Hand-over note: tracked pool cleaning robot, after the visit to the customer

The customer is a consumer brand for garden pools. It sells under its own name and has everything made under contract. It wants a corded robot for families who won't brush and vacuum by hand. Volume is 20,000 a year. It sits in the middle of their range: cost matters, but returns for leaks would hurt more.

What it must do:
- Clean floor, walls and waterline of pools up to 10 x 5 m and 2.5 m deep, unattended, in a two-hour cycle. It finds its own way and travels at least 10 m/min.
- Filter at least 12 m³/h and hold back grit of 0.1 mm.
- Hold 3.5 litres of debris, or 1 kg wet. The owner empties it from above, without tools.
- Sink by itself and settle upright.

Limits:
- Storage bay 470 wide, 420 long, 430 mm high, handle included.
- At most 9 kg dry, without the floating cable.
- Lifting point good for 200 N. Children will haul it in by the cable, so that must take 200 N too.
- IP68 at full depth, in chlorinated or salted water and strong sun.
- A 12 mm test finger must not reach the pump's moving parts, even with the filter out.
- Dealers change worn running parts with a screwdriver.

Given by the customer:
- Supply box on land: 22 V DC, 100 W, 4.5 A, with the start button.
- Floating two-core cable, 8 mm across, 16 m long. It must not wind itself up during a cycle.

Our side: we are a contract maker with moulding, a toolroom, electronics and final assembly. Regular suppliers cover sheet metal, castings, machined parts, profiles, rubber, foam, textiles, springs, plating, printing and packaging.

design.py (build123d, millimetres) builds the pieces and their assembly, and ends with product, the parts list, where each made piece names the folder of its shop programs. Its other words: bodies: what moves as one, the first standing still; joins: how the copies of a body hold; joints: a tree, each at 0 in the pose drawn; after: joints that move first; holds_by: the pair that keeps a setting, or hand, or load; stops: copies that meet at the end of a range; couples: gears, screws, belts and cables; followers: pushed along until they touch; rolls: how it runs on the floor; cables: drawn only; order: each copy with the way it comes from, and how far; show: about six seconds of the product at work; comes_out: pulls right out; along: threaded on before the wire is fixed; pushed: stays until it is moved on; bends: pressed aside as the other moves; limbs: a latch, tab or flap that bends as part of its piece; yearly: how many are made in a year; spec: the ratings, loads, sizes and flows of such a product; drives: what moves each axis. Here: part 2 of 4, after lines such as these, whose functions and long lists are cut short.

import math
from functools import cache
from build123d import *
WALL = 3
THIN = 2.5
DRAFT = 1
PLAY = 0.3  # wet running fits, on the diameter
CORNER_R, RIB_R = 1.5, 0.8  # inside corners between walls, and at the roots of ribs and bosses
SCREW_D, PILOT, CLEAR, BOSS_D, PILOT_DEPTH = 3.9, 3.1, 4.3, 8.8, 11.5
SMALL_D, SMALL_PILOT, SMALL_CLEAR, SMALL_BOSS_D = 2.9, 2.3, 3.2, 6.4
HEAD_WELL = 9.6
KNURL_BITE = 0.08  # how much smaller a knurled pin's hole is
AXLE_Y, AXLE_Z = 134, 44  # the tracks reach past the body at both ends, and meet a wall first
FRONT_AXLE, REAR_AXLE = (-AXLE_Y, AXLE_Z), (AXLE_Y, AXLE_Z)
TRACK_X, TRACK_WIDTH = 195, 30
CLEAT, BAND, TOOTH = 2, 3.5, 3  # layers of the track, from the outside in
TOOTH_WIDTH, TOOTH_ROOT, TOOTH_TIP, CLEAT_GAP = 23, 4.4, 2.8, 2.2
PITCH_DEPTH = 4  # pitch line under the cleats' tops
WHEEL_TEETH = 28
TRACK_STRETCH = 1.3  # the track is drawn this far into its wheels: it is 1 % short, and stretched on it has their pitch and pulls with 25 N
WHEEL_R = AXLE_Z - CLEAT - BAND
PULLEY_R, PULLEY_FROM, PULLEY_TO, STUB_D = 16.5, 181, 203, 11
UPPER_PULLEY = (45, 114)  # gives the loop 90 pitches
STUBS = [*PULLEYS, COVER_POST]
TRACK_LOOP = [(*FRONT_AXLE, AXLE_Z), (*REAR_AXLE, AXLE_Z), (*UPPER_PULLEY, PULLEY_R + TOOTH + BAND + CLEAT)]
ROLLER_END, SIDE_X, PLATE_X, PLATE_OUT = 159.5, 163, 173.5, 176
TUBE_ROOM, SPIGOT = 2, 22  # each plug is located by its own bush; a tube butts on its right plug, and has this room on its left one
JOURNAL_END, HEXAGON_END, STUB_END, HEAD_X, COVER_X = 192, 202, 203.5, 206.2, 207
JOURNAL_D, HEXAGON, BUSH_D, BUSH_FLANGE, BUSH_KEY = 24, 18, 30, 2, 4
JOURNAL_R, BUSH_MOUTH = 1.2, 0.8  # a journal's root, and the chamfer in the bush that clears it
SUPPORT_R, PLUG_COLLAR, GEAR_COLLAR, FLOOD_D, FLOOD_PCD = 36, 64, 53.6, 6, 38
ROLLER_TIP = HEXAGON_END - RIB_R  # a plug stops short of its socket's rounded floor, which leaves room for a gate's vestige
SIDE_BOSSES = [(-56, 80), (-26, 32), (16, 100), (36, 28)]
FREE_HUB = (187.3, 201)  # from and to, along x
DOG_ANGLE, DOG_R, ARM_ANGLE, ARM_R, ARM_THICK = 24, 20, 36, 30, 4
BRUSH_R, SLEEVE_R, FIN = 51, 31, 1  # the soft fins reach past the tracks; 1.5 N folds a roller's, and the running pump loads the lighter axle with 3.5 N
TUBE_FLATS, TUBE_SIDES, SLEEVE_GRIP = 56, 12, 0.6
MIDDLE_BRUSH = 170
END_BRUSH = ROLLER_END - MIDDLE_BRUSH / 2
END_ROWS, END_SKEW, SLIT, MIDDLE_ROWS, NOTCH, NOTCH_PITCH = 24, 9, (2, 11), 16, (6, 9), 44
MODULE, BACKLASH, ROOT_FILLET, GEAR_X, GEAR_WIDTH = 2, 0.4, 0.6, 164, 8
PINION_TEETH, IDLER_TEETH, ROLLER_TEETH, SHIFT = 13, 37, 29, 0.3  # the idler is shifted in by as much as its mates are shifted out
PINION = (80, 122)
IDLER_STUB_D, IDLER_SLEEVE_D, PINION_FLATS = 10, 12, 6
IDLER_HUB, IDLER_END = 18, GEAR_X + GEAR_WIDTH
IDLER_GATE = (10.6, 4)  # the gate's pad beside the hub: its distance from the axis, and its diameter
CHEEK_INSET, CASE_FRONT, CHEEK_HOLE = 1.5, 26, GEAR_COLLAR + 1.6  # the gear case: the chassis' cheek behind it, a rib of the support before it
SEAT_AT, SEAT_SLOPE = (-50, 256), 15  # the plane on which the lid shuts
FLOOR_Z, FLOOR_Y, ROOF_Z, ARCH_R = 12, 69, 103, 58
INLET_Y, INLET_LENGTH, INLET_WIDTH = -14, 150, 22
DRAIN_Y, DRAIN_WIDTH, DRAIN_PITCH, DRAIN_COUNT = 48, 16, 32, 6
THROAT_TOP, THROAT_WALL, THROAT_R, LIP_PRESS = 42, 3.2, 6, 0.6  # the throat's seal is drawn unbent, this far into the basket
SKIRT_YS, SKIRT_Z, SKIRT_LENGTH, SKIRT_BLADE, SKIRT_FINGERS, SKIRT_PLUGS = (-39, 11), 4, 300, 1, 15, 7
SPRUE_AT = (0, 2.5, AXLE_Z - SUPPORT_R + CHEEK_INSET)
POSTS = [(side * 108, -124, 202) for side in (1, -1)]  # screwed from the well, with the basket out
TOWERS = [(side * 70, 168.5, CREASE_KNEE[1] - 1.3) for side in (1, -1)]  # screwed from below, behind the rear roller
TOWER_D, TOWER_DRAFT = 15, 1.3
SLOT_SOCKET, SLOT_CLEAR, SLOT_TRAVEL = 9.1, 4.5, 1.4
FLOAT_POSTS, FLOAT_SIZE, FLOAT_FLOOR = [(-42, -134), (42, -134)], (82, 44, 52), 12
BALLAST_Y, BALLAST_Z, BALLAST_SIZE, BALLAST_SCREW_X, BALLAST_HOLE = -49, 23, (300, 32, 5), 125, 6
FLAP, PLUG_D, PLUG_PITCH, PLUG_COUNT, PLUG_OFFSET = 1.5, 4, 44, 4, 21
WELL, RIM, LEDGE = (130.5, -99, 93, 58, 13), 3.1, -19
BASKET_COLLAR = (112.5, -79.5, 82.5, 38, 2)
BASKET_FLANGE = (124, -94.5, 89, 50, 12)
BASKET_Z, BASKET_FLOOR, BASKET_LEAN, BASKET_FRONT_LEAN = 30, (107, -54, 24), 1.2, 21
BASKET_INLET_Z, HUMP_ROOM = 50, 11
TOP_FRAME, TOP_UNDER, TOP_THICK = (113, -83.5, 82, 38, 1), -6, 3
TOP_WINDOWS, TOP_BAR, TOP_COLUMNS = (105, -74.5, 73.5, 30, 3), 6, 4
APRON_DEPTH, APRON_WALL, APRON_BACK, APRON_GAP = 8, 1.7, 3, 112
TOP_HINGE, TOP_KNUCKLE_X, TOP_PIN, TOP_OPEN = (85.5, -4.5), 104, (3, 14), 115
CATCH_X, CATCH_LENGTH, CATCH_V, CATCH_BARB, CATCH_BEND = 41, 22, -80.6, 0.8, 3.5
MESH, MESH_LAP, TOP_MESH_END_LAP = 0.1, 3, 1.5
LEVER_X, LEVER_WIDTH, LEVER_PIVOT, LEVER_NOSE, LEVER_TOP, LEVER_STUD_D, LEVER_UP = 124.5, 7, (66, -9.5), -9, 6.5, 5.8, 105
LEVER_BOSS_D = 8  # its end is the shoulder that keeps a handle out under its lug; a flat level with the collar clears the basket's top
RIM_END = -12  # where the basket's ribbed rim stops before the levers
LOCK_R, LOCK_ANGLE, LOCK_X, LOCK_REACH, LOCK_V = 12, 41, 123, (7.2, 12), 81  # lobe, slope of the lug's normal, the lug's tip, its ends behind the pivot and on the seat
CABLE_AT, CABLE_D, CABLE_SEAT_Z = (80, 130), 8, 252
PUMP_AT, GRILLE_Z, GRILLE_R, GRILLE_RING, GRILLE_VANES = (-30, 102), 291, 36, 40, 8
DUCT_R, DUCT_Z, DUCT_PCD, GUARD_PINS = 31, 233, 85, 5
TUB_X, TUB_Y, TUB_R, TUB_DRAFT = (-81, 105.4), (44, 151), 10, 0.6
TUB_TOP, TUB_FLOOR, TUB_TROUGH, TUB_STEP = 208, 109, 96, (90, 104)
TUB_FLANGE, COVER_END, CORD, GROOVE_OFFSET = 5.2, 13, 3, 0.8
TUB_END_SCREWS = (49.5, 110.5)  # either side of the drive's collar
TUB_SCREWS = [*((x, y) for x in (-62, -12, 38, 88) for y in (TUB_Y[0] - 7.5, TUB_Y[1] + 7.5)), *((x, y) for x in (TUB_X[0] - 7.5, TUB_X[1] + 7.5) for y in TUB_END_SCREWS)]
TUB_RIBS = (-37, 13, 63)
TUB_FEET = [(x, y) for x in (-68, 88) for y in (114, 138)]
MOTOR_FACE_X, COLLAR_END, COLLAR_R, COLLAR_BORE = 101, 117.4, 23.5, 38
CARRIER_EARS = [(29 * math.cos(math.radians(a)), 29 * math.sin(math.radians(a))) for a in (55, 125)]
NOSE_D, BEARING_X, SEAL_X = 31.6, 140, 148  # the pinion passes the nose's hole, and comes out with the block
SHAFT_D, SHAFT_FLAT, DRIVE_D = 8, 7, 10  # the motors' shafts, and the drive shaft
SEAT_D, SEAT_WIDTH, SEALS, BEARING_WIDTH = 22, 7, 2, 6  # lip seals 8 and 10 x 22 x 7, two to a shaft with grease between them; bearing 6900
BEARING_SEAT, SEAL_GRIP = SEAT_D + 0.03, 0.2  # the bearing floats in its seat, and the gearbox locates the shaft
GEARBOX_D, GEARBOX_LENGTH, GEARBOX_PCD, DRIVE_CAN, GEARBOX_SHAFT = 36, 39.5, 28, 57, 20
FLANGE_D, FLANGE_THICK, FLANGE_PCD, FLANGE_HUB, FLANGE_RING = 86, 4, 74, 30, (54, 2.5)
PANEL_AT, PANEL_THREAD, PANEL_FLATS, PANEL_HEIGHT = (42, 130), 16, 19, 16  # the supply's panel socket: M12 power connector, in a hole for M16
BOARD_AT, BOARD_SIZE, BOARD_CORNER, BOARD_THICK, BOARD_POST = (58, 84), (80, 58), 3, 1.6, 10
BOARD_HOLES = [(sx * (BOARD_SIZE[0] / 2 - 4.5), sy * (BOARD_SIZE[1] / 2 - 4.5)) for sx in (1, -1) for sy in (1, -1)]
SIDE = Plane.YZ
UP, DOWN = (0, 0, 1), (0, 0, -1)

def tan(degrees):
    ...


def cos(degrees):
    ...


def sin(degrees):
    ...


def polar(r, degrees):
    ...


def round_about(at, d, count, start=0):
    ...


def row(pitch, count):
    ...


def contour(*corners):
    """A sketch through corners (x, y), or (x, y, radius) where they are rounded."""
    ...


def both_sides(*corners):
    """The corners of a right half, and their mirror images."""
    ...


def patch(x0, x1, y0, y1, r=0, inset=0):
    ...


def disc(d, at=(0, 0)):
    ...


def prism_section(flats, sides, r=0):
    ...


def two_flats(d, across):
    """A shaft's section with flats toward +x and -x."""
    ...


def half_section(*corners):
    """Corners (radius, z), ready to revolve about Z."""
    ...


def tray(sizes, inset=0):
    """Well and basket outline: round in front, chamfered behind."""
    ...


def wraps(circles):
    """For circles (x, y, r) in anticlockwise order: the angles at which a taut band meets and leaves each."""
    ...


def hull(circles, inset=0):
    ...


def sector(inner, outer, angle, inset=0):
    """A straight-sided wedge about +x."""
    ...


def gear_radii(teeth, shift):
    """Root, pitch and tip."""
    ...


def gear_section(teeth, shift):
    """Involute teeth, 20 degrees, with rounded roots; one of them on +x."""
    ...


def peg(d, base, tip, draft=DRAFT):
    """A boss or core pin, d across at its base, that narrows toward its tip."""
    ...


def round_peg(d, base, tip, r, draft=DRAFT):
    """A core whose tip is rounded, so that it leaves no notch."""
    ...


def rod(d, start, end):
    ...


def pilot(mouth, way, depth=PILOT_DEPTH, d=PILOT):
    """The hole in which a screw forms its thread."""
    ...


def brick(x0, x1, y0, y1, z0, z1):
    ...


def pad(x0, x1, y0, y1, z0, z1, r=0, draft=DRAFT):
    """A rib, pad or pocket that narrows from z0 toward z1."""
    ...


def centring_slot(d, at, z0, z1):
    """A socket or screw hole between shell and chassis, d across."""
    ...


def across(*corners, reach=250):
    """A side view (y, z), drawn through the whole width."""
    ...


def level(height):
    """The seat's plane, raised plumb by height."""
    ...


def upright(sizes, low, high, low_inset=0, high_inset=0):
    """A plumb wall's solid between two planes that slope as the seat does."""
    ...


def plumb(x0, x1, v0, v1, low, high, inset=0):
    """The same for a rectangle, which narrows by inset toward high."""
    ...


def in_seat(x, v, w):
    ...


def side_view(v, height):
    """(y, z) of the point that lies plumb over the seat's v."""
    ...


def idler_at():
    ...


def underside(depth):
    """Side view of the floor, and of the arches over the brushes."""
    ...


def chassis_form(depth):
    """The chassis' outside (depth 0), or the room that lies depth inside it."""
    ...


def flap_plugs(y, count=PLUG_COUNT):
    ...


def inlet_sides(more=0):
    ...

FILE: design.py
def outside_cheek():
    """All that lies outboard of the cheek's drafted inner face."""
    return Plane((SIDE_X - WALL, 0, ROOF_Z), x_dir=(0, 1, 0), z_dir=(cos(0.6), 0, sin(0.6))).location * brick(-300, 300, -150, 150, 0, 50)


def cheek():
    """Closes the right end of the rear brush's arch, and with it the gear case."""
    with BuildPart() as root:  # it flares into the arch
        add(across(*underside(0.05), (260, 300), (-260, 300)))
        add(outside_cheek())
        add(brick(SIDE_X - 2 * WALL, SIDE_X - 1, CASE_FRONT - 2, AXLE_Y - 14, FLOOR_Z - 2, ROOF_Z + 1), mode=Mode.INTERSECT)
        fillet(root.edges().filter_by(lambda e: e.length > 8 and all(SIDE_X - WALL - 1 < (e @ t).X < SIDE_X - 1.5 and (e @ t).Z > FLOOR_Z - 1 for t in (0, 1))), CORNER_R)
        add(across(*underside(1), (260, 300), (-260, 300)), mode=Mode.SUBTRACT)
    with BuildPart() as wall:
        extrude(SIDE.offset(SIDE_X) * (hull(SUPPORT_LOOP, CHEEK_INSET) & patch(CASE_FRONT - 2, 200, 0, 200)), -WALL - 1)
        add(outside_cheek(), mode=Mode.INTERSECT)
        add(root.part)
        add(chassis_form(WALL / 2), mode=Mode.SUBTRACT)
        add(rod(CHEEK_HOLE, (SIDE_X - 5, *REAR_AXLE), (SIDE_X + 1, *REAR_AXLE)), mode=Mode.SUBTRACT)
    return wall.part


def tower(at, depth):
    """A hollow column, open below."""
    x, y, z = at
    return peg(TOWER_D - 2 * depth, (x, y, z - WALL if depth else z + 1.2), (x, y, ROOF_Z - 12), -TOWER_DRAFT)


def post_columns():
    """The columns under the front posts."""
    return [(x, y, z - 11) for x, y, z in POSTS]


def make_chassis():
    floor, roof = FLOOR_Z + WALL, ROOF_Z + WALL
    with BuildPart() as room:  # all that stands up from the floor is left out of the room
        add(chassis_form(WALL))
        fillet([e for e in room.edges() if e.bounding_box().max.Z < roof + 0.5 and not (e.geom_type == GeomType.LINE and abs((e % 0).X) > 0.9)], CORNER_R)
        add(pad(*inlet_sides(THROAT_WALL), floor - 1, THROAT_TOP, THROAT_R), mode=Mode.SUBTRACT)
        fillet(room.edges(Select.NEW), CORNER_R)
        bosses = [peg(HEAD_WELL + 5.6, (x, y, ROOF_Z - 8), (x, y, TUB_FLOOR)) for x, y in TUB_FEET]
        bosses += [peg(BOSS_D, (x, BALLAST_Y, floor - 1), (x, BALLAST_Y, BALLAST_Z)) for x in (BALLAST_SCREW_X, -BALLAST_SCREW_X)]
        ribs = [pad(x - 1.3, x + 1.3, 72, TUB_STEP[0] - 1, 62, TUB_TROUGH, draft=0.6) for x in TUB_RIBS]
        add(bosses + ribs + [tower(at, 0) for at in post_columns()], mode=Mode.SUBTRACT)
        fillet(room.edges(Select.NEW), RIB_R)
        add([peg(BOSS_D, (x, y, roof - 1), (x, y, roof + FLOAT_FLOOR - 0.5)) for x, y in FLOAT_POSTS], mode=Mode.SUBTRACT)
    with BuildPart() as chassis:
        add(chassis_form(0))
        add(room.part, mode=Mode.SUBTRACT)
        add([tower(at, 0) & across(*underside(1.5), (260, 300), (-260, 300)) for at in post_columns()] + [tower(at, 0) & chassis_form(WALL / 2) for at in TOWERS])
        add([peg(BOSS_D + 0.2, (x, y, z - 11), (x, y, z)) for x, y, z in POSTS])
        add([cheek(), peg(5, (*SPRUE_AT[:2], FLOOR_Z + 1), SPRUE_AT)])
        add(pad(*inlet_sides(0.6), FLOOR_Z - 1, BASKET_INLET_Z, 3.4), mode=Mode.SUBTRACT)
        extrude([Pos(x, DRAIN_Y, FLOOR_Z - 1) * patch(-14, 14, -DRAIN_WIDTH / 2, DRAIN_WIDTH / 2, 3) for x in row(DRAIN_PITCH, DRAIN_COUNT)], WALL + 2, mode=Mode.SUBTRACT)
        plugs = flap_plugs(DRAIN_Y - PLUG_OFFSET) + [at for y in SKIRT_YS for at in flap_plugs(y, SKIRT_PLUGS)]
        add([rod(PLUG_D, (x, y, FLOOR_Z - 1), (x, y, floor + 1)) for x, y in plugs], mode=Mode.SUBTRACT)
        add([tower(at, THIN) for at in TOWERS + post_columns()] + [pilot(at, DOWN) for at in POSTS], mode=Mode.SUBTRACT)
        add([centring_slot(d, (x, y), z - below, z + 2) for x, y, z in TOWERS for d, below in ((BOSS_D, 0), (SLOT_CLEAR, 4))], mode=Mode.SUBTRACT)
        add([peg(HEAD_WELL, (x, y, ROOF_Z - 8), (x, y, TUB_FLOOR - WALL)) for x, y in TUB_FEET], mode=Mode.SUBTRACT)
        add([rod(CLEAR, (x, y, ROOF_Z), (x, y, TUB_FLOOR + 1)) for x, y in TUB_FEET], mode=Mode.SUBTRACT)
        add([pilot((x, y, roof + FLOAT_FLOOR - 0.5), DOWN, 12.5) for x, y in FLOAT_POSTS], mode=Mode.SUBTRACT)
        add([pilot((x, BALLAST_Y, BALLAST_Z), DOWN, 8.8) for x in (BALLAST_SCREW_X, -BALLAST_SCREW_X)], mode=Mode.SUBTRACT)
        # on the side walls: bosses for the supports, the stub for the idler's sleeve and the hole for the drive
        bosses = [(side, at, BOSS_D + 0.3, PLATE_X) for side in (1, -1) for at in SIDE_BOSSES] + [(1, idler_at(), IDLER_STUB_D - 0.25, PLATE_X - 0.4)]
        add([peg(d, (side * (SIDE_X - 1), *at), (side * end, *at), 0.6) for side, at, d, end in bosses])
        fillet(chassis.edges(Select.NEW).filter_by(lambda e: math.dist(tuple(e.center())[1:], idler_at()) > IDLER_STUB_D), RIB_R)  # not where the sleeve seats
        add([pilot((side * PLATE_X, *at), (-side, 0, 0), 11.2) for side, at, *_ in bosses], mode=Mode.SUBTRACT)
        add(rod(NOSE_D + PLAY, (SIDE_X - 5, *PINION), (SIDE_X + 1, *PINION)), mode=Mode.SUBTRACT)
    return chassis.part


def pull_plug(wall):
    """It is pulled down through a wall whose top is z = 0."""
    plug = [(0, 0.5), (PLUG_D / 2, 0.5), (PLUG_D / 2, -wall), (PLUG_D / 2 + 0.8, -wall), (PLUG_D / 2 + 0.8, -wall - 0.5), (1.2, -wall - 3), (0, -wall - 3)]
    return Solid.revolve(half_section(*plug), 360, Axis.Z)


def flap(length, wall):
    """A one-way flap on z = 0, with its plugs along y = 0."""
    with BuildPart() as part:
        extrude(patch(-length / 2, length / 2, -PLUG_OFFSET - 14.5, 5.5, 4), FLAP)
        with Locations(*flap_plugs(0)):
            add(pull_plug(wall))
    return part.part


def make_skirt():
    """Before and behind the inlet, it keeps the suction near the floor. Its soft fingers fold over twigs, stones and drain covers."""
    half, height = SKIRT_LENGTH / 2, FLOOR_Z - SKIRT_Z
    with BuildPart() as skirt:
        extrude(patch(-half, half, -4.5, 4.5, 2), FLAP)
        add(pad(-half + 1, half - 1, -SKIRT_BLADE / 2 - 0.1, SKIRT_BLADE / 2 + 0.1, 1, height, draft=0.8))
        add([brick(x - 0.6, x + 0.6, -2, 2, FLAP + 0.5, height + 1) for x in row(SKIRT_LENGTH / SKIRT_FINGERS, SKIRT_FINGERS - 1)], mode=Mode.SUBTRACT)
        with Locations(*flap_plugs(0, SKIRT_PLUGS)):
            add(pull_plug(WALL))
    return skirt.part


def throat_outline(more=0):
    """The outside of the throat, at its top."""
    return patch(*inlet_sides(THROAT_WALL), THROAT_R, (THROAT_TOP - FLOOR_Z - WALL + 1) * tan(DRAFT) - more)


def make_throat_seal():
    """Stretched over the throat. Its lip leans inward, so the pump's suction round it draws it onto the basket."""
    tip = BASKET_INLET_Z - THIN - THROAT_TOP + LIP_PRESS
    section = contour((-0.2, -6), (1.4, -6), (1.4, -0.8), (3.2, -0.2), (4.9, 1.2), (0.2, tip), (-0.7, tip - 0.6), (3.2, 1.4), (-2.4, 1.4), (-2.4, 0), (-0.2, 0))
    path = (Pos(Z=THROAT_TOP) * throat_outline()).outer_wire()
    with BuildPart() as seal:
        sweep(Plane(path @ 0, x_dir=(path % 0).cross(Vector(UP)), z_dir=-(path % 0)) * section, path)
    return seal.part


def make_drain_flap():
    return flap(DRAIN_PITCH * DRAIN_COUNT + 6, WALL)


def make_inlet_flap():
    return flap(INLET_LENGTH + 10, THIN)


def make_float():
    x, y, z = FLOAT_SIZE
    with BuildPart() as block:
        add(pad(-x / 2, x / 2, -y / 2, y / 2, 0, z, 8, 1.5))
        fillet(block.faces().sort_by(Axis.Z)[-1].edges(), 4)
        add([peg(BOSS_D + PLAY, (0, 0, -1), (0, 0, FLOAT_FLOOR + 1)), peg(16, (0, 0, z + 1), (0, 0, FLOAT_FLOOR))], mode=Mode.SUBTRACT)
    return block.part


def make_ballast():
    x, y, thick = BALLAST_SIZE
    with BuildPart() as plate:
        with BuildSketch():
            RectangleRounded(x, y, 4)
            with GridLocations(2 * BALLAST_SCREW_X, 0, 2, 1):
                Circle(BALLAST_HOLE / 2, mode=Mode.SUBTRACT)
        extrude(amount=thick)
    return plate.part


# ---------------------------------------------------------------- basket


def basket_walls():
    """Each wall's outer face as a plane that looks outward, with its y running up the wall from the floor."""
    half, front, rear = BASKET_FLOOR
    wall = lambda x, y, out, lean: Plane((x, y, BASKET_Z), x_dir=(-out[1], out[0], 0), z_dir=(out[0] * cos(lean), out[1] * cos(lean), -sin(lean)))
    return {"front": wall(0, front, (0, -1), BASKET_FRONT_LEAN), "rear": wall(0, rear, (0, 1), BASKET_LEAN),
            "right": wall(half, 0, (1, 0), BASKET_LEAN), "left": wall(-half, 0, (-1, 0), BASKET_LEAN)}


def basket_field(wall, grow=0):
    """The part of a wall that is open."""
    if wall in ("front", "rear"):
        half, top = (64, 184) if wall == "front" else (98, 208)
        return patch(-half, half, 12, top, 3, -grow)
    way = 1 if wall == "right" else -1
    corners = [(-8 - 0.7 * grow, 12 - grow), (15 + grow, 12 - grow), (18 + grow, 206 + grow), (-74 - 1.4 * grow, 182 + 0.7 * grow)]
    return contour(*((way * u, s, 3 + grow) for u, s in corners))


def basket_windows(wall):
    field = basket_field(wall)
    uprights = {"front": (-22, 22), "rear": (-50, 0, 50), "right": (-26,), "left": (26,)}[wall]
    low = 70 if len(uprights) == 1 else 0
    return field.cut(*(patch(u - 2.5, u + 2.5, low, 250) for u in uprights), *(patch(-150, 150, s - 2.5, s + 2.5) for s in (70, 130))).faces()


@cache
def basket_form(depth):
    """The basket's outside under its flange (depth 0), or the room that lies depth inside it."""
    (half, front, rear), rise = BASKET_FLOOR, 260
    with BuildPart() as form:
        out = lambda z, lean: (z - BASKET_Z) * tan(lean) - depth / cos(lean)
        heights = (BASKET_Z + depth, BASKET_Z + rise)
        loft([Pos(Z=z) * patch(-half - out(z, BASKET_LEAN), half + out(z, BASKET_LEAN), front - out(z, BASKET_FRONT_LEAN), rear + out(z, BASKET_LEAN)) for z in heights], ruled=True)
        corners = lambda: form.edges().filter_by(lambda e: e.length > 200 and abs((e % 0).Z) > 0.5).sort_by(Axis.Y)
        fillet(corners()[:2], BASKET_COLLAR[3] - depth)
        fillet(corners()[-2:], 5 - depth)
        split(bisect_by=Plane(level(LEDGE + 1 + depth)), keep=Keep.BOTTOM)
        # the inlet stands on a hump, so that debris stays in
        hump = (*inlet_sides(HUMP_ROOM)[:3], INLET_Y + PLUG_OFFSET + 5)
        add(pad(*(v + d * depth for v, d in zip(hump, (-1, 1, -1, 1))), BASKET_Z - 1, BASKET_INLET_Z - THIN + depth, 4 + depth), mode=Mode.SUBTRACT)
    return form.part


def mesh_place(wall):
    """The mesh lies flush with the inside of its wall."""
    return basket_walls()[wall].offset(-THIN).location


def wall_mesh(wall):
    with BuildPart() as mesh:
        extrude(basket_field(wall, MESH_LAP), MESH)
    return mesh.part


def make_front_mesh():
    return wall_mesh("front")


def make_rear_mesh():
    return wall_mesh("rear")


def make_side_mesh():
    return wall_mesh("right")


def make_basket():
    top, flange, rib_top = TOP_UNDER / cos(SEAT_SLOPE), LEDGE + THIN, -8.5
    pivot, hinge = in_seat(0, *LEVER_PIVOT), in_seat(0, *TOP_HINGE)
    with BuildPart() as rim:  # flange with two ribs in front and one behind, cut back beside the levers
        add(upright(BASKET_FLANGE, LEDGE, rib_top, 0, 0.2))
        add(upright(BASKET_FLANGE, flange, 0, 2.2, 1.9), mode=Mode.SUBTRACT)
        inner = (BASKET_FLANGE[0] - 5, BASKET_FLANGE[1] + 5, RIM_END, BASKET_FLANGE[3] - 5, 0.5)
        add(upright(inner, flange - 1, rib_top, 0, 0.2) - upright((*inner[:2], 20, *inner[3:]), flange - 2, 0, 2.2, 1.9))
        for side in (1, -1):
            add(plumb(side * (BASKET_COLLAR[0] - 1), side * (BASKET_FLANGE[0] - 0.5), RIM_END - 2.2, RIM_END, flange - 1, rib_top, 0.2))
            add(plumb(side * 110, side * 130, RIM_END - 0.1, LOCK_V, flange, 0, -0.3), mode=Mode.SUBTRACT)
            add(plumb(side * (LEVER_X - 5), side * 130, LEVER_NOSE + 7, LOCK_V + 2, LEDGE - 1, 0, -0.3), mode=Mode.SUBTRACT)
    with BuildPart() as basket:
        add([basket_form(0), rim.part, upright(BASKET_COLLAR, flange - 1, top, -0.1, 0.1)])
        add([basket_form(THIN), upright(BASKET_COLLAR, flange - 1, 0, THIN + 0.1, THIN - 0.2)], mode=Mode.SUBTRACT)
        for name, wall in basket_walls().items():
            way = Vector(wall.z_dir.X, wall.z_dir.Y, 0).normalized()
            lean = wall.z_dir.dot(way)
            extrude([mesh_place(name) * window for window in basket_windows(name)], 1.5 * THIN / lean, dir=way, mode=Mode.SUBTRACT)
            extrude(mesh_place(name) * basket_field(name, MESH_LAP), MESH, dir=wall.z_dir, mode=Mode.SUBTRACT)
        extrude(Pos(Y=INLET_Y, Z=BASKET_INLET_Z - 5) * patch(-INLET_LENGTH / 2, INLET_LENGTH / 2, -INLET_WIDTH / 2, INLET_WIDTH / 2, 3), 6, mode=Mode.SUBTRACT)
        add([rod(PLUG_D, (x, y, BASKET_INLET_Z - 5), (x, y, BASKET_INLET_Z + 1)) for x, y in flap_plugs(INLET_Y + PLUG_OFFSET)], mode=Mode.SUBTRACT)
        for side in (1, -1):
            on_pivot = lambda x: (side * x, pivot.Y, pivot.Z)
            add(peg(LEVER_BOSS_D, on_pivot(BASKET_COLLAR[0] - 1), on_pivot(LEVER_X - 1.4), 0.6).split(Plane(level(top)), Keep.BOTTOM))
            add(rod(LEVER_STUD_D, on_pivot(LEVER_X - 2), on_pivot(LEVER_X + 1.4)))
            add(pilot(on_pivot(LEVER_X + 1.4), (-side, 0, 0), 12, SMALL_PILOT), mode=Mode.SUBTRACT)
            lug = across((hinge.Y - 2.9, hinge.Z - 14), (hinge.Y + 3.3, hinge.Z - 12), (hinge.Y + 3, hinge.Z + 3, 2.6), (hinge.Y - 2.7, hinge.Z + 3, 2.6))
            add(lug & pad(side * (TOP_KNUCKLE_X + 0.2), side * (TOP_KNUCKLE_X + 4.8), 0, 60, hinge.Z - 15, hinge.Z + 4))
            add(rod(TOP_PIN[0] - KNURL_BITE, (side * TOP_KNUCKLE_X, hinge.Y, hinge.Z), (side * (TOP_KNUCKLE_X + 6), hinge.Y, hinge.Z)), mode=Mode.SUBTRACT)
            # a springy tongue, cut free of the collar, whose notch takes the top's front bar
            x0, x1, lip = side * CATCH_X - CATCH_LENGTH / 2, side * CATCH_X + CATCH_LENGTH / 2, top + TOP_THICK / cos(SEAT_SLOPE)
            tongue = [(-0.05, flange - 1), (0.1, top - 0.4), (0.1 + CATCH_BARB, top - 0.1), (0.1 + CATCH_BARB, lip), (0.15, lip + 0.6), (0.15, lip + 1), (1.2, lip + 2.8), (2, lip + 2.8), (2.2, flange - 1)]
            add(plumb(x0 - 1, x1 + 1, CATCH_V - 1, BASKET_COLLAR[1] + 5, flange, 0, -0.2), mode=Mode.SUBTRACT)
            add(across(*(side_view(CATCH_V + v, h) for v, h in tongue)) & plumb(x0, x1, CATCH_V - 5, CATCH_V + 5, flange - 2, 2, 0.2))
    return basket.part


def top_mesh_outline(more=0, behind=0):
    """Grown by more all round, and further behind, it gives the apron's faces."""
    half, front, rear, r, corner = TOP_WINDOWS
    x, lap = half + MESH_LAP + more, TOP_MESH_END_LAP + more
    return contour(*both_sides((x, front - lap, r + MESH_LAP + more), (x, rear + lap + behind, corner + more)))


def make_top_mesh():
    with BuildPart() as mesh:
        extrude(top_mesh_outline(), MESH)
    return mesh.part


def make_basket_top():
    half, front, rear, r, corner = TOP_WINDOWS
    pitch, middle = (2 * half + TOP_BAR) / TOP_COLUMNS, (front + rear) / 2
    windows = []
    for x in row(pitch, TOP_COLUMNS):
        x0, x1 = x - (pitch - TOP_BAR) / 2, x + (pitch - TOP_BAR) / 2
        at_front = lambda edge: (edge, front, r if abs(edge) > half - 1 else corner)
        windows += [patch(x0, x1, middle + TOP_BAR / 2, rear, corner), contour(at_front(x0), at_front(x1), (x1, middle - TOP_BAR / 2, corner), (x0, middle - TOP_BAR / 2, corner))]
    slot = lambda x, front: patch(x - CATCH_LENGTH / 2 - 1.5, x + CATCH_LENGTH / 2 + 1.5, front, CATCH_V + 3.4, 1)
    edge, taper, back = TOP_UNDER - APRON_DEPTH, APRON_DEPTH * tan(DRAFT), APRON_BACK - APRON_WALL
    with BuildPart() as apron:
        loft([Pos(Z=TOP_UNDER) * top_mesh_outline(APRON_WALL, back), Pos(Z=edge) * top_mesh_outline(APRON_WALL - taper, back + taper - APRON_DEPTH * tan(SEAT_SLOPE))], ruled=True)
        loft([Pos(Z=TOP_UNDER) * top_mesh_outline(), Pos(Z=edge) * top_mesh_outline(taper)], ruled=True, mode=Mode.SUBTRACT)
        add(pad(-APRON_GAP / 2, APRON_GAP / 2, TOP_FRAME[1], middle, edge - 1, TOP_UNDER + 1), mode=Mode.SUBTRACT)
    with BuildPart() as frame:
        extrude(Pos(Z=TOP_UNDER) * Face(tray(TOP_FRAME).outer_wire(), [w.outer_wire() for w in windows]), TOP_THICK)
        add(apron.part)
        for x in (CATCH_X, -CATCH_X):
            loft([Pos(Z=TOP_UNDER) * slot(x, CATCH_V - 0.9), Pos(Z=TOP_UNDER + TOP_THICK) * slot(x, CATCH_V)], ruled=True, mode=Mode.SUBTRACT)
        extrude(Pos(Z=TOP_UNDER) * top_mesh_outline(), MESH, mode=Mode.SUBTRACT)
        add(peg(4.4, (0, middle, TOP_UNDER + 1), (0, middle, TOP_UNDER + TOP_THICK + 1.5), 10))
        for side in (1, -1):
            ends = [(side * x, *TOP_HINGE) for x in (TOP_KNUCKLE_X - 12, TOP_KNUCKLE_X)]
            add([rod(6, *ends), brick(ends[0][0], ends[1][0], TOP_FRAME[2] - 1, TOP_HINGE[0], TOP_UNDER, TOP_UNDER + TOP_THICK)])
            add(pilot(ends[1], (-side, 0, 0), 10, TOP_PIN[0] + PLAY), mode=Mode.SUBTRACT)
    return frame.part


def make_basket_handle():
    """A flat loop about its pivot at the origin: x runs up the seat's slope, y off it. Folded, its lobe lies under a lug of the shell;
    the lobe is an arc about the pivot, so a pull on the basket cannot turn it."""
    nose, rest = LEVER_NOSE - LEVER_PIVOT[0], (LEDGE + THIN) * cos(SEAT_SLOPE) - LEVER_PIVOT[1]
    outline = [(nose, LEVER_TOP, 2), (nose, rest, 1), (nose + 7, rest), (nose + 12, -21, 6), (-17, -21, 6), (-10, -5.5), (3, -5.5), (3, LEVER_TOP)]
    lobe = disc(2 * LOCK_R) & contour((0, -5.5), (3, -5.5), (LOCK_R + 1, 0), (LOCK_R + 1, LEVER_TOP), (0, LEVER_TOP))
    with BuildPart() as lever:
        extrude(contour(*outline).fuse(lobe), 1.2, both=True)
        extrude(patch(nose + 0.01, -6, LEVER_TOP - 2.2, LEVER_TOP - 0.01), LEVER_WIDTH / 2, both=True, taper=2)
        extrude(contour((nose + 11, 2, 3), (nose + 15, -17, 3), (-20, -17, 3), (-12, 2, 3)), 5, both=True, mode=Mode.SUBTRACT)
        Cylinder((LEVER_STUD_D + PLAY) / 2, 10, mode=Mode.SUBTRACT)
    return lever.part


# ---------------------------------------------------------------- running gear: local z is the product's x


def track_stations():
    """Each tooth of the track: a point on the pitch line and the outward direction there, in degrees."""
    circles = [(y, z, r - PITCH_DEPTH) for y, z, r in TRACK_LOOP]
    runs, angles = [], wraps(circles)
    for k, ((y, z, r), (a0, a1)) in enumerate(zip(circles, angles)):
        following = circles[(k + 1) % len(circles)]
        start, end = Vector(y, z) + Vector(polar(r, a1)), Vector(following[:2]) + Vector(polar(following[2], a1))
        runs.append((math.radians(a1 - a0) * r, lambda f, c=Vector(y, z), r=r, a0=a0, a1=a1: (c + Vector(polar(r, a := a0 + f * (a1 - a0))), a)))
        runs.append(((end - start).length, lambda f, start=start, end=end, a=a1: (start + (end - start) * f, a)))
    length = sum(run for run, _ in runs)
    count, stations = round(length * WHEEL_TEETH / (2 * math.pi * circles[0][2])), []
    for k in range(count):
        s = k * length / count
        for run, place in runs:
            if 0 <= s < run:
                stations.append(place(s / run))
            s -= run
    return stations


def wheel_turn(axle):
    """The angle at which a wheel's grooves meet the track's teeth."""
    return min(track_stations(), key=lambda station: (station[0] - Vector(math.copysign(AXLE_Y + AXLE_Z, axle[0]), AXLE_Z - 8)).length)[1]


def make_track():
    """Cordless TPU."""
    places = [Pos(point) * Rot(Z=angle) * Pos(X=-TRACK_STRETCH) for point, angle in track_stations()]
    inside = PITCH_DEPTH - CLEAT - BAND
    groove = contour(*((x, side * y) for side in (1, -1) for x, y in ((PITCH_DEPTH - CLEAT, CLEAT_GAP / 2 - 0.3), (PITCH_DEPTH + 1, CLEAT_GAP / 2 + 0.6))[::side]))
    tooth = contour(*((x, side * y) for side in (1, -1) for x, y in ((inside - TOOTH, TOOTH_TIP / 2), (inside + 0.6, TOOTH_ROOT / 2 + 0.15))[::side]))
    with BuildPart() as track:
        extrude(hull(TRACK_LOOP, TRACK_STRETCH).cut(hull(TRACK_LOOP, TRACK_STRETCH + CLEAT + BAND), *(place * groove for place in places)), TRACK_WIDTH / 2, both=True)
        extrude([Pos(Z=-TOOTH_WIDTH / 2) * place * tooth for place in places], TOOTH_WIDTH)
    return track.part


WHEEL_FLANGE = (PLATE_OUT + 1, TRACK_X - TRACK_WIDTH / 2 - 0.5)
WHEEL_WEB, WHEEL_RIM, DISC_R = JOURNAL_END + THIN, WHEEL_R - TOOTH - 2.6, WHEEL_R - TRACK_STRETCH - 0.2
DISC_FLAT = DISC_R - 0.6  # keeps the gate's vestige off the track
WHEEL_FLOOD_PCD = 55  # the room between a right wheel's web and its disc floods and drains here


def wheel_rim(end):
    """Flange, toothed rim and web, without a hub."""
    def toothed(inset):
        flanks = [(WHEEL_R - TOOTH - 0.4, TOOTH_TIP / 2 + 0.35), (WHEEL_R - 0.05, TOOTH_ROOT / 2 + 0.4)]
        groove = [(r - inset, side * math.degrees((half + inset) / r)) for side in (-1, 1) for r, half in flanks[::side]]
        return contour(*(polar(r, a + 360 * k / WHEEL_TEETH) for k in range(WHEEL_TEETH) for r, a in groove))

    back, face = WHEEL_FLANGE
    with BuildPart() as rim:
        revolve(half_section((WHEEL_R - 2.3, back), (WHEEL_R + 2.5, back), (WHEEL_R + 2.5, face), (WHEEL_R, face), (WHEEL_R, face + 3), (WHEEL_RIM, face + 3), (WHEEL_R - 2.6, face)), Axis.Z)
        loft([Pos(Z=face + 3) * toothed(0), Pos(Z=end) * toothed(0.25)], ruled=True)
        add(round_peg(2 * WHEEL_RIM + 0.4, (0, 0, back - 1), (0, 0, JOURNAL_END), CORNER_R), mode=Mode.SUBTRACT)
        add(round_peg(2 * WHEEL_RIM - 0.2, (0, 0, COVER_X + 1), (0, 0, WHEEL_WEB), CORNER_R, 1.3), mode=Mode.SUBTRACT)
    return rim.part


def hexagon_socket():
    with BuildPart() as socket:
        loft([Pos(Z=z) * prism_section(flats, 6, CORNER_R) for z, flats in ((JOURNAL_END - 1, HEXAGON + 0.3), (HEXAGON_END, HEXAGON + 0.05))], ruled=True)
        fillet(socket.edges().group_by(Axis.Z)[-1], RIB_R)
    return socket.part


def make_wheel():
    with BuildPart() as wheel:
        add(wheel_rim(COVER_X))
        add(peg(26, (0, 0, WHEEL_WEB - 1), (0, 0, HEXAGON_END + 2), 1.2))
        fillet(wheel.edges(Select.NEW), CORNER_R)
        with PolarLocations(0, 6, 30):
            add(pad(12, WHEEL_RIM + 0.6, -0.9, 0.9, WHEEL_WEB - 1, HEXAGON_END + 1))
        add([rod(FLOOD_D, (*at, JOURNAL_END - 1), (*at, WHEEL_WEB + 1)) for at in round_about((0, 0), WHEEL_FLOOD_PCD, 6)], mode=Mode.SUBTRACT)
        add([hexagon_socket(), rod(CLEAR, (0, 0, HEXAGON_END - 1), (0, 0, COVER_X))], mode=Mode.SUBTRACT)
    return wheel.part


def make_free_wheel():
    """A left wheel. It turns on the outside of a long bush, whose friction holds the track still while the arm goes round to its dog."""
    (start, end), r = FREE_HUB, BUSH_D / 2 + THIN
    dog = lambda inset, low, high: Solid.extrude_taper(Pos(Z=low) * sector(DOG_R, WHEEL_RIM + 0.6 + 0.6 * inset, DOG_ANGLE, inset), (0, 0, high - low), 0.6)
    with BuildPart() as flared_dog:
        add(rod(2 * WHEEL_R, (0, 0, WHEEL_WEB - 1), (0, 0, WHEEL_WEB - 0.05)))
        add(dog(0, WHEEL_WEB - 0.5, COVER_X - 1))
        fillet(flared_dog.edges(Select.NEW), CORNER_R)
        add(rod(2 * WHEEL_RIM + 0.6, (0, 0, WHEEL_WEB - 0.5), (0, 0, COVER_X)), mode=Mode.INTERSECT)
    with BuildPart() as wheel:
        add(wheel_rim(COVER_X - 0.4))
        revolve(half_section((0, start), (r - 0.1, start), (r, JOURNAL_END + 1), (r - 0.2, end), (0, end)), Axis.Z)
        fillet(wheel.edges(Select.NEW), CORNER_R)
        with PolarLocations(0, 6, 30):
            add(pad(r - 1, WHEEL_RIM + 0.6, -0.9, 0.9, WHEEL_WEB - 1, end - 0.5))
        add(flared_dog.part)
        add([dog(2.3, JOURNAL_END - 2, COVER_X - 1 - THIN), peg(BUSH_D + PLAY, (0, 0, PLATE_X), (0, 0, COVER_X), 0.6)], mode=Mode.SUBTRACT)
    return wheel.part

def wheel_hub(arm):
    """On a left hexagon, inside the long bush; its flange keeps the free wheel on. The rear one has the arm that drives the dog."""
    face, r = FREE_HUB[1] + 0.4, BUSH_D / 2 + THIN
    with BuildPart() as hub:
        add(rod(2 * r, (0, 0, face), (0, 0, HEXAGON_END + 2)))
        add(peg(JOURNAL_D - 0.8, (0, 0, face + 1), (0, 0, JOURNAL_END), 0.6))
        fillet(hub.edges(Select.NEW), JOURNAL_R)
        if arm:
            extrude(Pos(Z=face) * Rot(Z=(DOG_ANGLE + ARM_ANGLE) / 2) * sector(r - 5, ARM_R, ARM_ANGLE), ARM_THICK, dir=UP, taper=DRAFT)
        add([hexagon_socket(), rod(CLEAR, (0, 0, HEXAGON_END - 1), (0, 0, COVER_X))], mode=Mode.SUBTRACT)
    return hub.part


def make_clutch_hub():
    return wheel_hub(True)


def make_free_hub():
    return wheel_hub(False)


def make_wheel_disc():
    """Holds the wheel on, and the track on the wheel."""
    seat, face, r = HEXAGON_END + 2, COVER_X + THIN, DISC_R
    with BuildPart() as cap:
        revolve(half_section((CLEAR / 2, seat), (7, seat), (7.3, COVER_X), (r, COVER_X), (r, face, 1.5), (31, face), (30, face - 0.7), (13, face - 0.7), (12, face),
                             (5, face), (HEAD_WELL / 2, HEAD_X), (CLEAR / 2, HEAD_X)), Axis.Z)
        add(brick(DISC_FLAT, r + 1, -r, r, seat, face + 1), mode=Mode.SUBTRACT)
    return cap.part


def make_pulley():
    """Upper pulley and road roller."""
    bore = lambda z: (STUB_D + PLAY) / 2 - (z - PULLEY_FROM) * tan(0.6)
    a, b, mid = PULLEY_FROM, PULLEY_TO, (PULLEY_FROM + PULLEY_TO) / 2
    pocket = lambda z, floor: [(PULLEY_R - 2.3, z), (PULLEY_R - 2.5, floor, CORNER_R), (bore(a) + 2.3, floor, CORNER_R), (bore(a) + 2.1, z)]
    with BuildPart() as pulley:
        revolve(half_section((bore(a), a), *pocket(a, mid - 1)[::-1], (PULLEY_R - 0.15, a), (PULLEY_R, mid), (PULLEY_R - 0.15, b), *pocket(b, mid + 1), (bore(b), b)), Axis.Z)
    return pulley.part


SUPPORT_LOOP = [(*FRONT_AXLE, SUPPORT_R), (*REAR_AXLE, SUPPORT_R), (*PINION, 19.5), (*UPPER_PULLEY, 22)]


def housing_end(geared):
    return JOURNAL_END - 1 if geared else FREE_HUB[0] - 0.3


def side_support(geared):
    """A dish that carries bushes and pulleys, and on the right encloses the gears."""
    with BuildPart() as dish:
        loft([Pos(Z=z) * hull(SUPPORT_LOOP, inset) for z, inset in ((SIDE_X - 1, 2.3), (PLATE_X, 2.55))], ruled=True)
        if geared:
            add(pad(CASE_FRONT - 0.9, CASE_FRONT + 0.9, 0, 200, PLATE_X + 1, SIDE_X + 0.2, draft=0.6), mode=Mode.SUBTRACT)
        fillet(dish.edges().group_by(Axis.Z)[-1], THIN / 2)
    with BuildPart() as support:
        loft([Pos(Z=z) * hull(SUPPORT_LOOP, inset) for z, inset in ((SIDE_X + 0.2, 0), (PLATE_OUT, 0.25))], ruled=True)
        fillet(support.faces().sort_by(Axis.Z)[-1].edges(), 1.5)
        add(dish.part, mode=Mode.SUBTRACT)
        housings = [peg(BUSH_D + 6.2, (*at, PLATE_OUT - 1), (*at, housing_end(geared))) for at in (FRONT_AXLE, REAR_AXLE)]
        add(housings + [peg(STUB_D + 3, (*at, PLATE_OUT - 1), (*at, PULLEY_FROM - 0.4)) for at in STUBS])
        fillet(support.edges(Select.NEW), CORNER_R)
        add([Pos(*at) * bush_form(JOURNAL_END, JOURNAL_END, PLAY / 2, 1) for at in (FRONT_AXLE, REAR_AXLE)], mode=Mode.SUBTRACT)
        add([peg(STUB_D, (*at, PULLEY_FROM - 1), (*at, STUB_END), 0.6) for at in STUBS])
        add([round_peg(6.6, (*at, PLATE_X - 1), (*at, STUB_END - PILOT_DEPTH - 2), CORNER_R) for at in STUBS] + [pilot((*at, STUB_END), (0, 0, -1)) for at in STUBS], mode=Mode.SUBTRACT)
        add([rod(BOSS_D + 4.4, (*at, PLATE_X - 2.5), (*at, PLATE_X + 1)) for at in SIDE_BOSSES])  # sockets that locate it
        add([rod(BOSS_D + PLAY, (*at, PLATE_X - 3), (*at, PLATE_X)) for at in SIDE_BOSSES], mode=Mode.SUBTRACT)
        if geared:
            add(Pos(*idler_at(), IDLER_END + PLAY) * ring(IDLER_HUB - 0.4, IDLER_SLEEVE_D + 1, THIN))  # the idler's hub runs against it
        holes = [(at, CLEAR) for at in SIDE_BOSSES] + [(idler_at(), CLEAR), (PINION, 7)] * geared
        add([rod(d, (*at, PLATE_X - 1), (*at, PLATE_OUT + 1)) for at, d in holes], mode=Mode.SUBTRACT)
    return support.part


def make_right_support():
    return side_support(True)


def make_left_support():
    with BuildPart() as support:
        add(side_support(False))
        mirror(about=Plane.XY, mode=Mode.REPLACE)
    return support.part


def make_right_cover():
    """Closes the track's loop and keeps the pulleys on."""
    face = COVER_X + THIN
    outline = hull(TRACK_LOOP, CLEAT + BAND + TRACK_STRETCH + 0.3).cut(*(disc(2 * DISC_R + 2, at) for at in (FRONT_AXLE, REAR_AXLE))) & patch(14 - AXLE_Y, AXLE_Y - 2, 0, 200)
    outline = max(outline.faces(), key=lambda f: f.area).cut(patch(AXLE_Y - 14, 200, 0, AXLE_Z))
    with BuildPart() as cover:
        extrude(Pos(Z=COVER_X) * outline, THIN, dir=UP)
        add([peg(HEAD_WELL + 5, (*at, COVER_X + 1), (*at, STUB_END)) for at in STUBS])
        add([peg(HEAD_WELL + 0.2, (*at, face + 1), (*at, HEAD_X)) for at in STUBS] + [rod(CLEAR, (*at, STUB_END - 1), (*at, face)) for at in STUBS], mode=Mode.SUBTRACT)
        add([pad(y - 0.9, y + 0.9, 14, top, COVER_X + 1, COVER_X - 7) for y, top in ((-76, 86), (-26, 100), (24, 92), (70, 92))])
    return cover.part


def make_left_cover():
    with BuildPart() as cover:
        add(make_right_cover())
        mirror(about=Plane.XY, mode=Mode.REPLACE)
    return cover.part


def bush_form(end, key_end, grow=0, past=0):
    """A bush's keyed outside; grown, it is the seat."""
    start = PLATE_X - past
    with BuildPart() as form:
        add(peg(BUSH_D + 2 * grow + 2 * past * tan(0.6), (0, 0, start), (0, 0, end), 0.6))
        add(pad(-BUSH_KEY / 2 - grow, BUSH_KEY / 2 + grow, 0, BUSH_D / 2 + 1.2 + grow, start, key_end, draft=0.6))
    return form.part


def flanged_bush(end, key_end):
    with BuildPart() as bush:
        add([bush_form(end, key_end), rod(BUSH_D + 6, (0, 0, PLATE_X - BUSH_FLANGE), (0, 0, PLATE_X))])
        add(peg(JOURNAL_D + PLAY, (0, 0, PLATE_X - BUSH_FLANGE), (0, 0, end + 1), 0.55), mode=Mode.SUBTRACT)
        chamfer([e for k in (0, -1) for e in bush.faces().sort_by(Axis.Z)[k].inner_wires()[0].edges()], BUSH_MOUTH)
    return bush.part


def make_bush():
    return flanged_bush(JOURNAL_END - 0.4, JOURNAL_END - 0.4)


def make_long_bush():
    """The roller turns in it, and a free wheel on it."""
    return flanged_bush(FREE_HUB[1], housing_end(False) - 0.3)


def roller_plug(geared):
    """End of a roller: keyed in the tube, a journal in the bush, a hexagon in the wheel."""
    start, thrust = ROLLER_END - SPIGOT, PLATE_X - BUSH_FLANGE - 0.2
    bore, journal, web = TUBE_FLATS - 2 * THIN, JOURNAL_D / 2, ROLLER_END + THIN
    with BuildPart() as plug:
        loft([Pos(Z=z) * prism_section(flats, TUBE_SIDES) for z, flats in ((start, bore - 0.55), (ROLLER_END, bore - 0.1))], ruled=True)
        if geared:
            add(peg(GEAR_COLLAR, (0, 0, GEAR_X), (0, 0, ROLLER_END)))
            extrude(Pos(Z=GEAR_X) * gear_section(ROLLER_TEETH, SHIFT), GEAR_WIDTH)
            add(round_peg(GEAR_COLLAR - 5, (0, 0, PLATE_X), (0, 0, web), CORNER_R), mode=Mode.SUBTRACT)
        else:
            add(rod(PLUG_COLLAR, (0, 0, ROLLER_END), (0, 0, web)))
        revolve(half_section((0, web - 1), (15.2, web - 1), (15, thrust), (journal, thrust, JOURNAL_R), (journal - 0.2, JOURNAL_END), (0, JOURNAL_END)), Axis.Z)
        fillet(plug.edges(Select.NEW), CORNER_R)
        loft([Pos(Z=z) * prism_section(flats, 6, CORNER_R) for z, flats in ((JOURNAL_END, HEXAGON + 0.15), (ROLLER_TIP, HEXAGON - 0.05))], ruled=True)
        hollow = [(23, start - 1), (22.6, ROLLER_END, CORNER_R), (12.4, ROLLER_END), (12.2, thrust - 3, CORNER_R), (9.2, thrust - 3), (8.8, JOURNAL_END - 3, 1)]
        revolve(half_section((0, start - 1), *hollow, (0, JOURNAL_END - 3)), Axis.Z, mode=Mode.SUBTRACT)
        add([rod(FLOOD_D, (*at, ROLLER_END - 2), (*at, web + 2)) for at in round_about((0, 0), FLOOD_PCD, 6, 30)], mode=Mode.SUBTRACT)  # the tube floods and drains here
        add([peg(3.4, (*at, JOURNAL_END - 4), (*at, ROLLER_TIP - 2)) for at in round_about((0, 0), 12, 6, 30)] + [pilot((0, 0, HEXAGON_END), (0, 0, -1), 10)], mode=Mode.SUBTRACT)
    return plug.part


def make_roller_plug():
    return roller_plug(False)


def make_geared_plug():
    return roller_plug(True)


def make_roller_tube():
    with BuildPart() as tube:
        extrude(prism_section(TUBE_FLATS, TUBE_SIDES), ROLLER_END - TUBE_ROOM / 2, both=True)
        extrude(prism_section(TUBE_FLATS - 2 * THIN, TUBE_SIDES), ROLLER_END, both=True, mode=Mode.SUBTRACT)
    return tube.part


def sleeve_section():
    return Face(disc(2 * SLEEVE_R).outer_wire(), [prism_section(TUBE_FLATS - SLEEVE_GRIP, TUBE_SIDES).outer_wire()])


def make_right_brush():
    half = END_BRUSH / 2 - 0.1
    tip = math.sqrt(BRUSH_R**2 - (half * tan(END_SKEW) + FIN / 2) ** 2)
    root = math.sqrt(SLEEVE_R**2 - (half * tan(END_SKEW) + FIN) ** 2)
    blades = []
    for slits in ((-14, 14), (-24, 2)):
        with BuildPart() as blade:
            ends = [(side * FIN / 2 - z * tan(END_SKEW), z) for side in (1, -1) for z in (-half, half)[::side]]
            extrude(SIDE.offset(root - 2) * contour(*ends), tip - root + 2, dir=(1, 0, 0))
            add([brick(BRUSH_R - SLIT[1], BRUSH_R, -20, 20, z - SLIT[0] / 2, z + SLIT[0] / 2) for z in slits], mode=Mode.SUBTRACT)
        blades.append(blade.part)
    with BuildPart() as brush:
        Cylinder(SLEEVE_R, 2 * half)
        add([Rot(Z=360 * k / END_ROWS) * blades[k % 2] for k in range(END_ROWS)])
        extrude(prism_section(TUBE_FLATS - SLEEVE_GRIP, TUBE_SIDES), END_BRUSH, both=True, mode=Mode.SUBTRACT)
    return brush.part


def make_left_brush():
    with BuildPart() as brush:
        add(make_right_brush())
        mirror(about=Plane.XY, mode=Mode.REPLACE)
    return brush.part


def ribbed_brush(length):
    """Straight fins, notched in alternate places."""
    half, (width, depth), blades = length / 2 - 0.1, NOTCH, []
    for shift in (-6, 6):
        with BuildPart() as blade:
            add(brick(SLEEVE_R - 1, BRUSH_R, -FIN / 2, FIN / 2, -half, half))
            add([brick(BRUSH_R - depth, BRUSH_R, -2, 2, z + shift - width / 2, z + shift + width / 2) for z in row(NOTCH_PITCH, 4)], mode=Mode.SUBTRACT)
        blades.append(blade.part)
    with BuildPart() as brush:
        extrude(sleeve_section(), half, both=True)
        add([Rot(Z=360 * k / MIDDLE_ROWS) * blades[k % 2] for k in range(MIDDLE_ROWS)])
    return brush.part


def make_middle_brush():
    return ribbed_brush(MIDDLE_BRUSH)


def make_rear_brush():
    return ribbed_brush(ROLLER_END)


def shaft_socket(section, d, across, mouth, end):
    """A drafted bore that is snug on a shaft's flats at its far end."""
    return Solid.make_loft([(Pos(Z=z) * section(d + play, across + play)).outer_wire() for z, play in ((mouth, 0.02 + 2 * (end - mouth) * tan(0.55)), (end, 0.02))], ruled=True)


def make_pinion():
    with BuildPart() as pinion:
        extrude(Pos(Z=GEAR_X) * gear_section(PINION_TEETH, SHIFT), GEAR_WIDTH)
        add(rod(DRIVE_D + 5, (0, 0, SIDE_X), (0, 0, GEAR_X + 1)))
        revolve(half_section((7.2, GEAR_X + WALL), (8.4, GEAR_X + WALL), (8.5, PLATE_X), (7.1, PLATE_X)), Axis.Z, mode=Mode.SUBTRACT)
        add(shaft_socket(two_flats, DRIVE_D, PINION_FLATS, SIDE_X, GEAR_X + GEAR_WIDTH), mode=Mode.SUBTRACT)
    return pinion.part


def make_idler():
    rim, hub, mid = gear_radii(IDLER_TEETH, -SHIFT)[0] - WALL, IDLER_HUB / 2, GEAR_X + GEAR_WIDTH / 2
    with BuildPart() as idler:
        extrude(Pos(Z=GEAR_X) * gear_section(IDLER_TEETH, -SHIFT), GEAR_WIDTH)
        add(rod(IDLER_HUB, (0, 0, SIDE_X + PLAY), (0, 0, IDLER_END)))
        for way in (1, -1):
            revolve(half_section((hub + 0.3, mid + way * 1.3), (rim - 0.2, mid + way * 1.3), (rim, mid + way * 6), (hub - 0.1, mid + way * 6)), Axis.Z, mode=Mode.SUBTRACT)
        add(peg(IDLER_GATE[1], (IDLER_GATE[0], 0, mid), (IDLER_GATE[0], 0, IDLER_END)))
        add(peg(IDLER_SLEEVE_D + 0.15 + PLAY, (0, 0, SIDE_X - 1), (0, 0, PLATE_X), 0.6), mode=Mode.SUBTRACT)
    return idler.part


def make_idler_sleeve():
    """The idler runs on it. It is clamped between chassis and support, and can be renewed."""
    return ring(IDLER_SLEEVE_D, IDLER_STUB_D, PLATE_X - SIDE_X)


# ---------------------------------------------------------------- motor block and pump

COVER_TOP = TUB_TOP + WALL
FLANGE_Z = TUB_TOP - FLANGE_THICK
GEARBOX_HOLES = round_about((0, 0), GEARBOX_PCD, 4, 45)
FLANGE_HOLES = round_about((0, 0), FLANGE_PCD, 4, 45)
DUCT_HOLES = round_about((0, 0), DUCT_PCD, 4)


def tub_outline(inset=0):
    return patch(*TUB_X, *TUB_Y, TUB_R, inset)


@cache
def tub_form(depth):
    """The tub's outside (depth 0), or the room that lies depth inside it. The gear motor lies in the trough."""
    step = [(TUB_STEP[0] - 0.45 * depth, TUB_TROUGH + depth, 7 - depth), (TUB_STEP[1] - 0.45 * depth, TUB_FLOOR + depth, 3 + depth)]
    with BuildPart() as form:
        loft([Pos(Z=z) * tub_outline(depth + (TUB_TOP - z) * tan(TUB_DRAFT)) for z in (TUB_TROUGH - 5, TUB_TOP + depth)], ruled=True)
        add(across((0, TUB_TROUGH + depth), *step, (200, TUB_FLOOR + depth), (200, 250), (0, 250)), mode=Mode.INTERSECT)
        fillet(form.edges(Select.NEW), WALL + (CORNER_R - WALL) * depth / WALL)
    return form.part


def make_motor_tub():
    on_axis = lambda x, off=(0, 0): (x, PINION[0] + off[0], PINION[1] + off[1])
    under = TUB_TOP - 4.8
    with BuildPart() as room:
        add(tub_form(WALL))
        add([peg(BOSS_D, (x, y, TUB_FLOOR + 1), (x, y, TUB_FLOOR + 13.5)) for x, y in TUB_FEET], mode=Mode.SUBTRACT)
        fillet(room.edges(Select.NEW), RIB_R)
        seat = across((PINION[0] - 19, TUB_TROUGH), (PINION[0] + 19, TUB_TROUGH), (PINION[0] + 18.5, PINION[1] + 19, 17), (PINION[0] - 18.5, PINION[1] + 19, 17))
        add(seat & brick(MOTOR_FACE_X, 120, 0, 200, 0, 200), mode=Mode.SUBTRACT)  # for the gear motor
    with BuildPart() as tub:
        add(tub_form(0))
        loft([Pos(Z=z) * tub_outline(-width) for z, width in ((under - 0.3, -0.2), (under, TUB_FLANGE - 0.1), (TUB_TOP, TUB_FLANGE))], ruled=True)
        fillet(tub.edges(Select.NEW), CORNER_R)
        add([peg(BOSS_D + 0.4, (x, y, TUB_TOP), (x, y, TUB_TOP - 13.5)) for x, y in TUB_SCREWS])
        for x in TUB_RIBS:
            for y, way, foot in ((TUB_Y[0], -1, TUB_TROUGH + 6), (TUB_Y[1], 1, TUB_FLOOR + 6)):
                loft([Pos(Z=z) * patch(x - half, x + half, y - 2 * way, y + way * out) for z, half, out in ((foot, 0.6, 1), (under + 1, 1.5, 4.8))], ruled=True)
        add(peg(2 * COLLAR_R + 0.4, on_axis(TUB_X[1] - 2), on_axis(COLLAR_END)))
        fillet(tub.edges(Select.NEW), CORNER_R)
        add([peg(d, on_axis(TUB_X[1] - 2, (f * ear[0], f * ear[1])), on_axis(COLLAR_END, (f * ear[0], f * ear[1]))) for ear in CARRIER_EARS for d, f in ((BOSS_D + 0.4, 1), (5, 0.83))])
        add(room.part, mode=Mode.SUBTRACT)
        groove = Face(tub_outline(-GROOVE_OFFSET - 2).outer_wire(), [tub_outline(2 - GROOVE_OFFSET).outer_wire()])
        extrude(Pos(Z=TUB_TOP - 2.3) * groove, 3, mode=Mode.SUBTRACT)  # for 3 mm cord
        add([pilot((x, y, TUB_TOP), (0, 0, -1)) for x, y in TUB_SCREWS] + [pilot((x, y, TUB_FLOOR), UP, 11) for x, y in TUB_FEET], mode=Mode.SUBTRACT)
        add([round_peg(COLLAR_BORE + 0.3, on_axis(COLLAR_END + 1), on_axis(TUB_X[1]), CORNER_R, 0.6), rod(COLLAR_BORE + 3.1, on_axis(COLLAR_END - 2.7), on_axis(COLLAR_END + 1))], mode=Mode.SUBTRACT)  # O-ring 38 x 2
        add([rod(SEAT_D + 0.1, on_axis(MOTOR_FACE_X - 1), on_axis(COLLAR_END))] + [rod(3.4, on_axis(MOTOR_FACE_X - 1, at), on_axis(TUB_X[1] + 1, at)) for at in GEARBOX_HOLES], mode=Mode.SUBTRACT)
        add([pilot(on_axis(COLLAR_END, ear), (-1, 0, 0)) for ear in CARRIER_EARS], mode=Mode.SUBTRACT)
    return tub.part


def board_posts():
    return [(BOARD_AT[0] + x, BOARD_AT[1] + y) for x, y in BOARD_HOLES]


def make_motor_cover():
    around = lambda holes: [(PUMP_AT[0] + x, PUMP_AT[1] + y) for x, y in holes]
    with BuildPart() as cover:
        ends = patch(TUB_X[0] - COVER_END, TUB_X[1] + COVER_END, TUB_END_SCREWS[0] - 5.5, TUB_END_SCREWS[1] + 5.5, 5)
        extrude(Pos(Z=TUB_TOP) * tub_outline(-TUB_FLANGE).fuse(ends, *(disc(BOSS_D + 1.4, (x, y)) for x, y in TUB_SCREWS if y not in TUB_END_SCREWS)), WALL, dir=UP)
        extrude(Pos(Z=TUB_TOP - 2.5) * Face(tub_outline(WALL + 0.3).outer_wire(), [tub_outline(WALL + 2.1).outer_wire()]), 3)  # lip that locates it
        bosses = [peg(BOSS_D, (x, y, COVER_TOP - 1), (x, y, COVER_TOP + 10.5)) for x, y in around(FLANGE_HOLES)]
        add(bosses + [peg(BOSS_D + 0.8, (x, y, COVER_TOP - 1), (x, y, DUCT_Z)) for x, y in around(DUCT_HOLES)])
        fillet(cover.edges(Select.NEW), CORNER_R)
        add([peg(3.6, (x, y, COVER_TOP - 1), (x, y, DUCT_Z - 0.5)) for k, (x, y) in enumerate(round_about(PUMP_AT, DUCT_PCD, 4 * GUARD_PINS)) if k % GUARD_PINS])  # keep fingers from the impeller
        add([peg(SMALL_BOSS_D, (x, y, TUB_TOP + 1), (x, y, TUB_TOP - BOARD_POST)) for x, y in board_posts()])
        add([pad(x - 1, x + 1, TUB_Y[0], y1, COVER_TOP - 1, COVER_TOP + 7) for x, y1 in ((26, TUB_Y[1]), (52, PANEL_AT[1] - 16), (78, CABLE_AT[1] - 22))])
        fillet(cover.edges(Select.NEW), RIB_R)
        add([pilot((x, y, TUB_TOP), UP, 11) for x, y in around(FLANGE_HOLES)] + [pilot((x, y, DUCT_Z), (0, 0, -1)) for x, y in around(DUCT_HOLES)], mode=Mode.SUBTRACT)
        add([round_peg(4.5, (x, y, TUB_TOP - 3), (x, y, DUCT_Z - PILOT_DEPTH - THIN), CORNER_R) for x, y in around(DUCT_HOLES)], mode=Mode.SUBTRACT)
        add([pilot((x, y, TUB_TOP - BOARD_POST), UP, 10.5, SMALL_PILOT) for x, y in board_posts()], mode=Mode.SUBTRACT)
        holes = [(PUMP_AT, FLANGE_RING[0] - 6), (PANEL_AT, PANEL_THREAD + 0.2), *((at, CLEAR) for at in TUB_SCREWS)]
        add([rod(d, (*at, TUB_TOP - 1), (*at, COVER_TOP + 1)) for at, d in holes], mode=Mode.SUBTRACT)
    return cover.part


CARRIER_START, CARRIER_END = COLLAR_END - 6, SEAL_X + SEALS * SEAT_WIDTH + 0.5


def seal_carrier(stock=0):
    """Plugs into the tub, and carries the drive shaft's bearing and seals."""
    spigot, nose, seat, face = COLLAR_BORE / 2 - 0.05, NOSE_D / 2, SEAT_D / 2, COLLAR_END + WALL
    start, end = CARRIER_START, CARRIER_END
    outside = [(spigot - 0.6, start), (spigot, start + 1.5), (spigot, COLLAR_END + 1), (spigot, face), (nose + 0.3, BEARING_X - 6), (nose, end - 0.6), (nose - 0.6, end)]
    bore = BEARING_SEAT / 2
    inside = [(seat + 0.5, end), (seat - 0.4 * stock, end - 0.8), (seat - stock, SEAL_X), (9, SEAL_X), (9, SEAL_X - 1.2), (bore - stock, SEAL_X - 1.2), (bore - 0.7 * stock, BEARING_X - 1),
              (bore + 0.4, BEARING_X - 6), (spigot - 2.9, face), (spigot - 2.7, start)]
    with BuildPart() as carrier:
        extrude(Pos(Z=COLLAR_END) * disc(2 * COLLAR_R).fuse(*(disc(13, (0.97 * x, 0.97 * y)) for x, y in CARRIER_EARS)).cut(disc(2 * spigot - 2)), WALL, dir=UP)
        revolve(half_section(*outside, *inside), Axis.Z)
        add([rod(CLEAR, (*ear, start), (*ear, face + 1)) for ear in CARRIER_EARS], mode=Mode.SUBTRACT)
    return carrier.part


def make_seal_carrier():
    return seal_carrier()
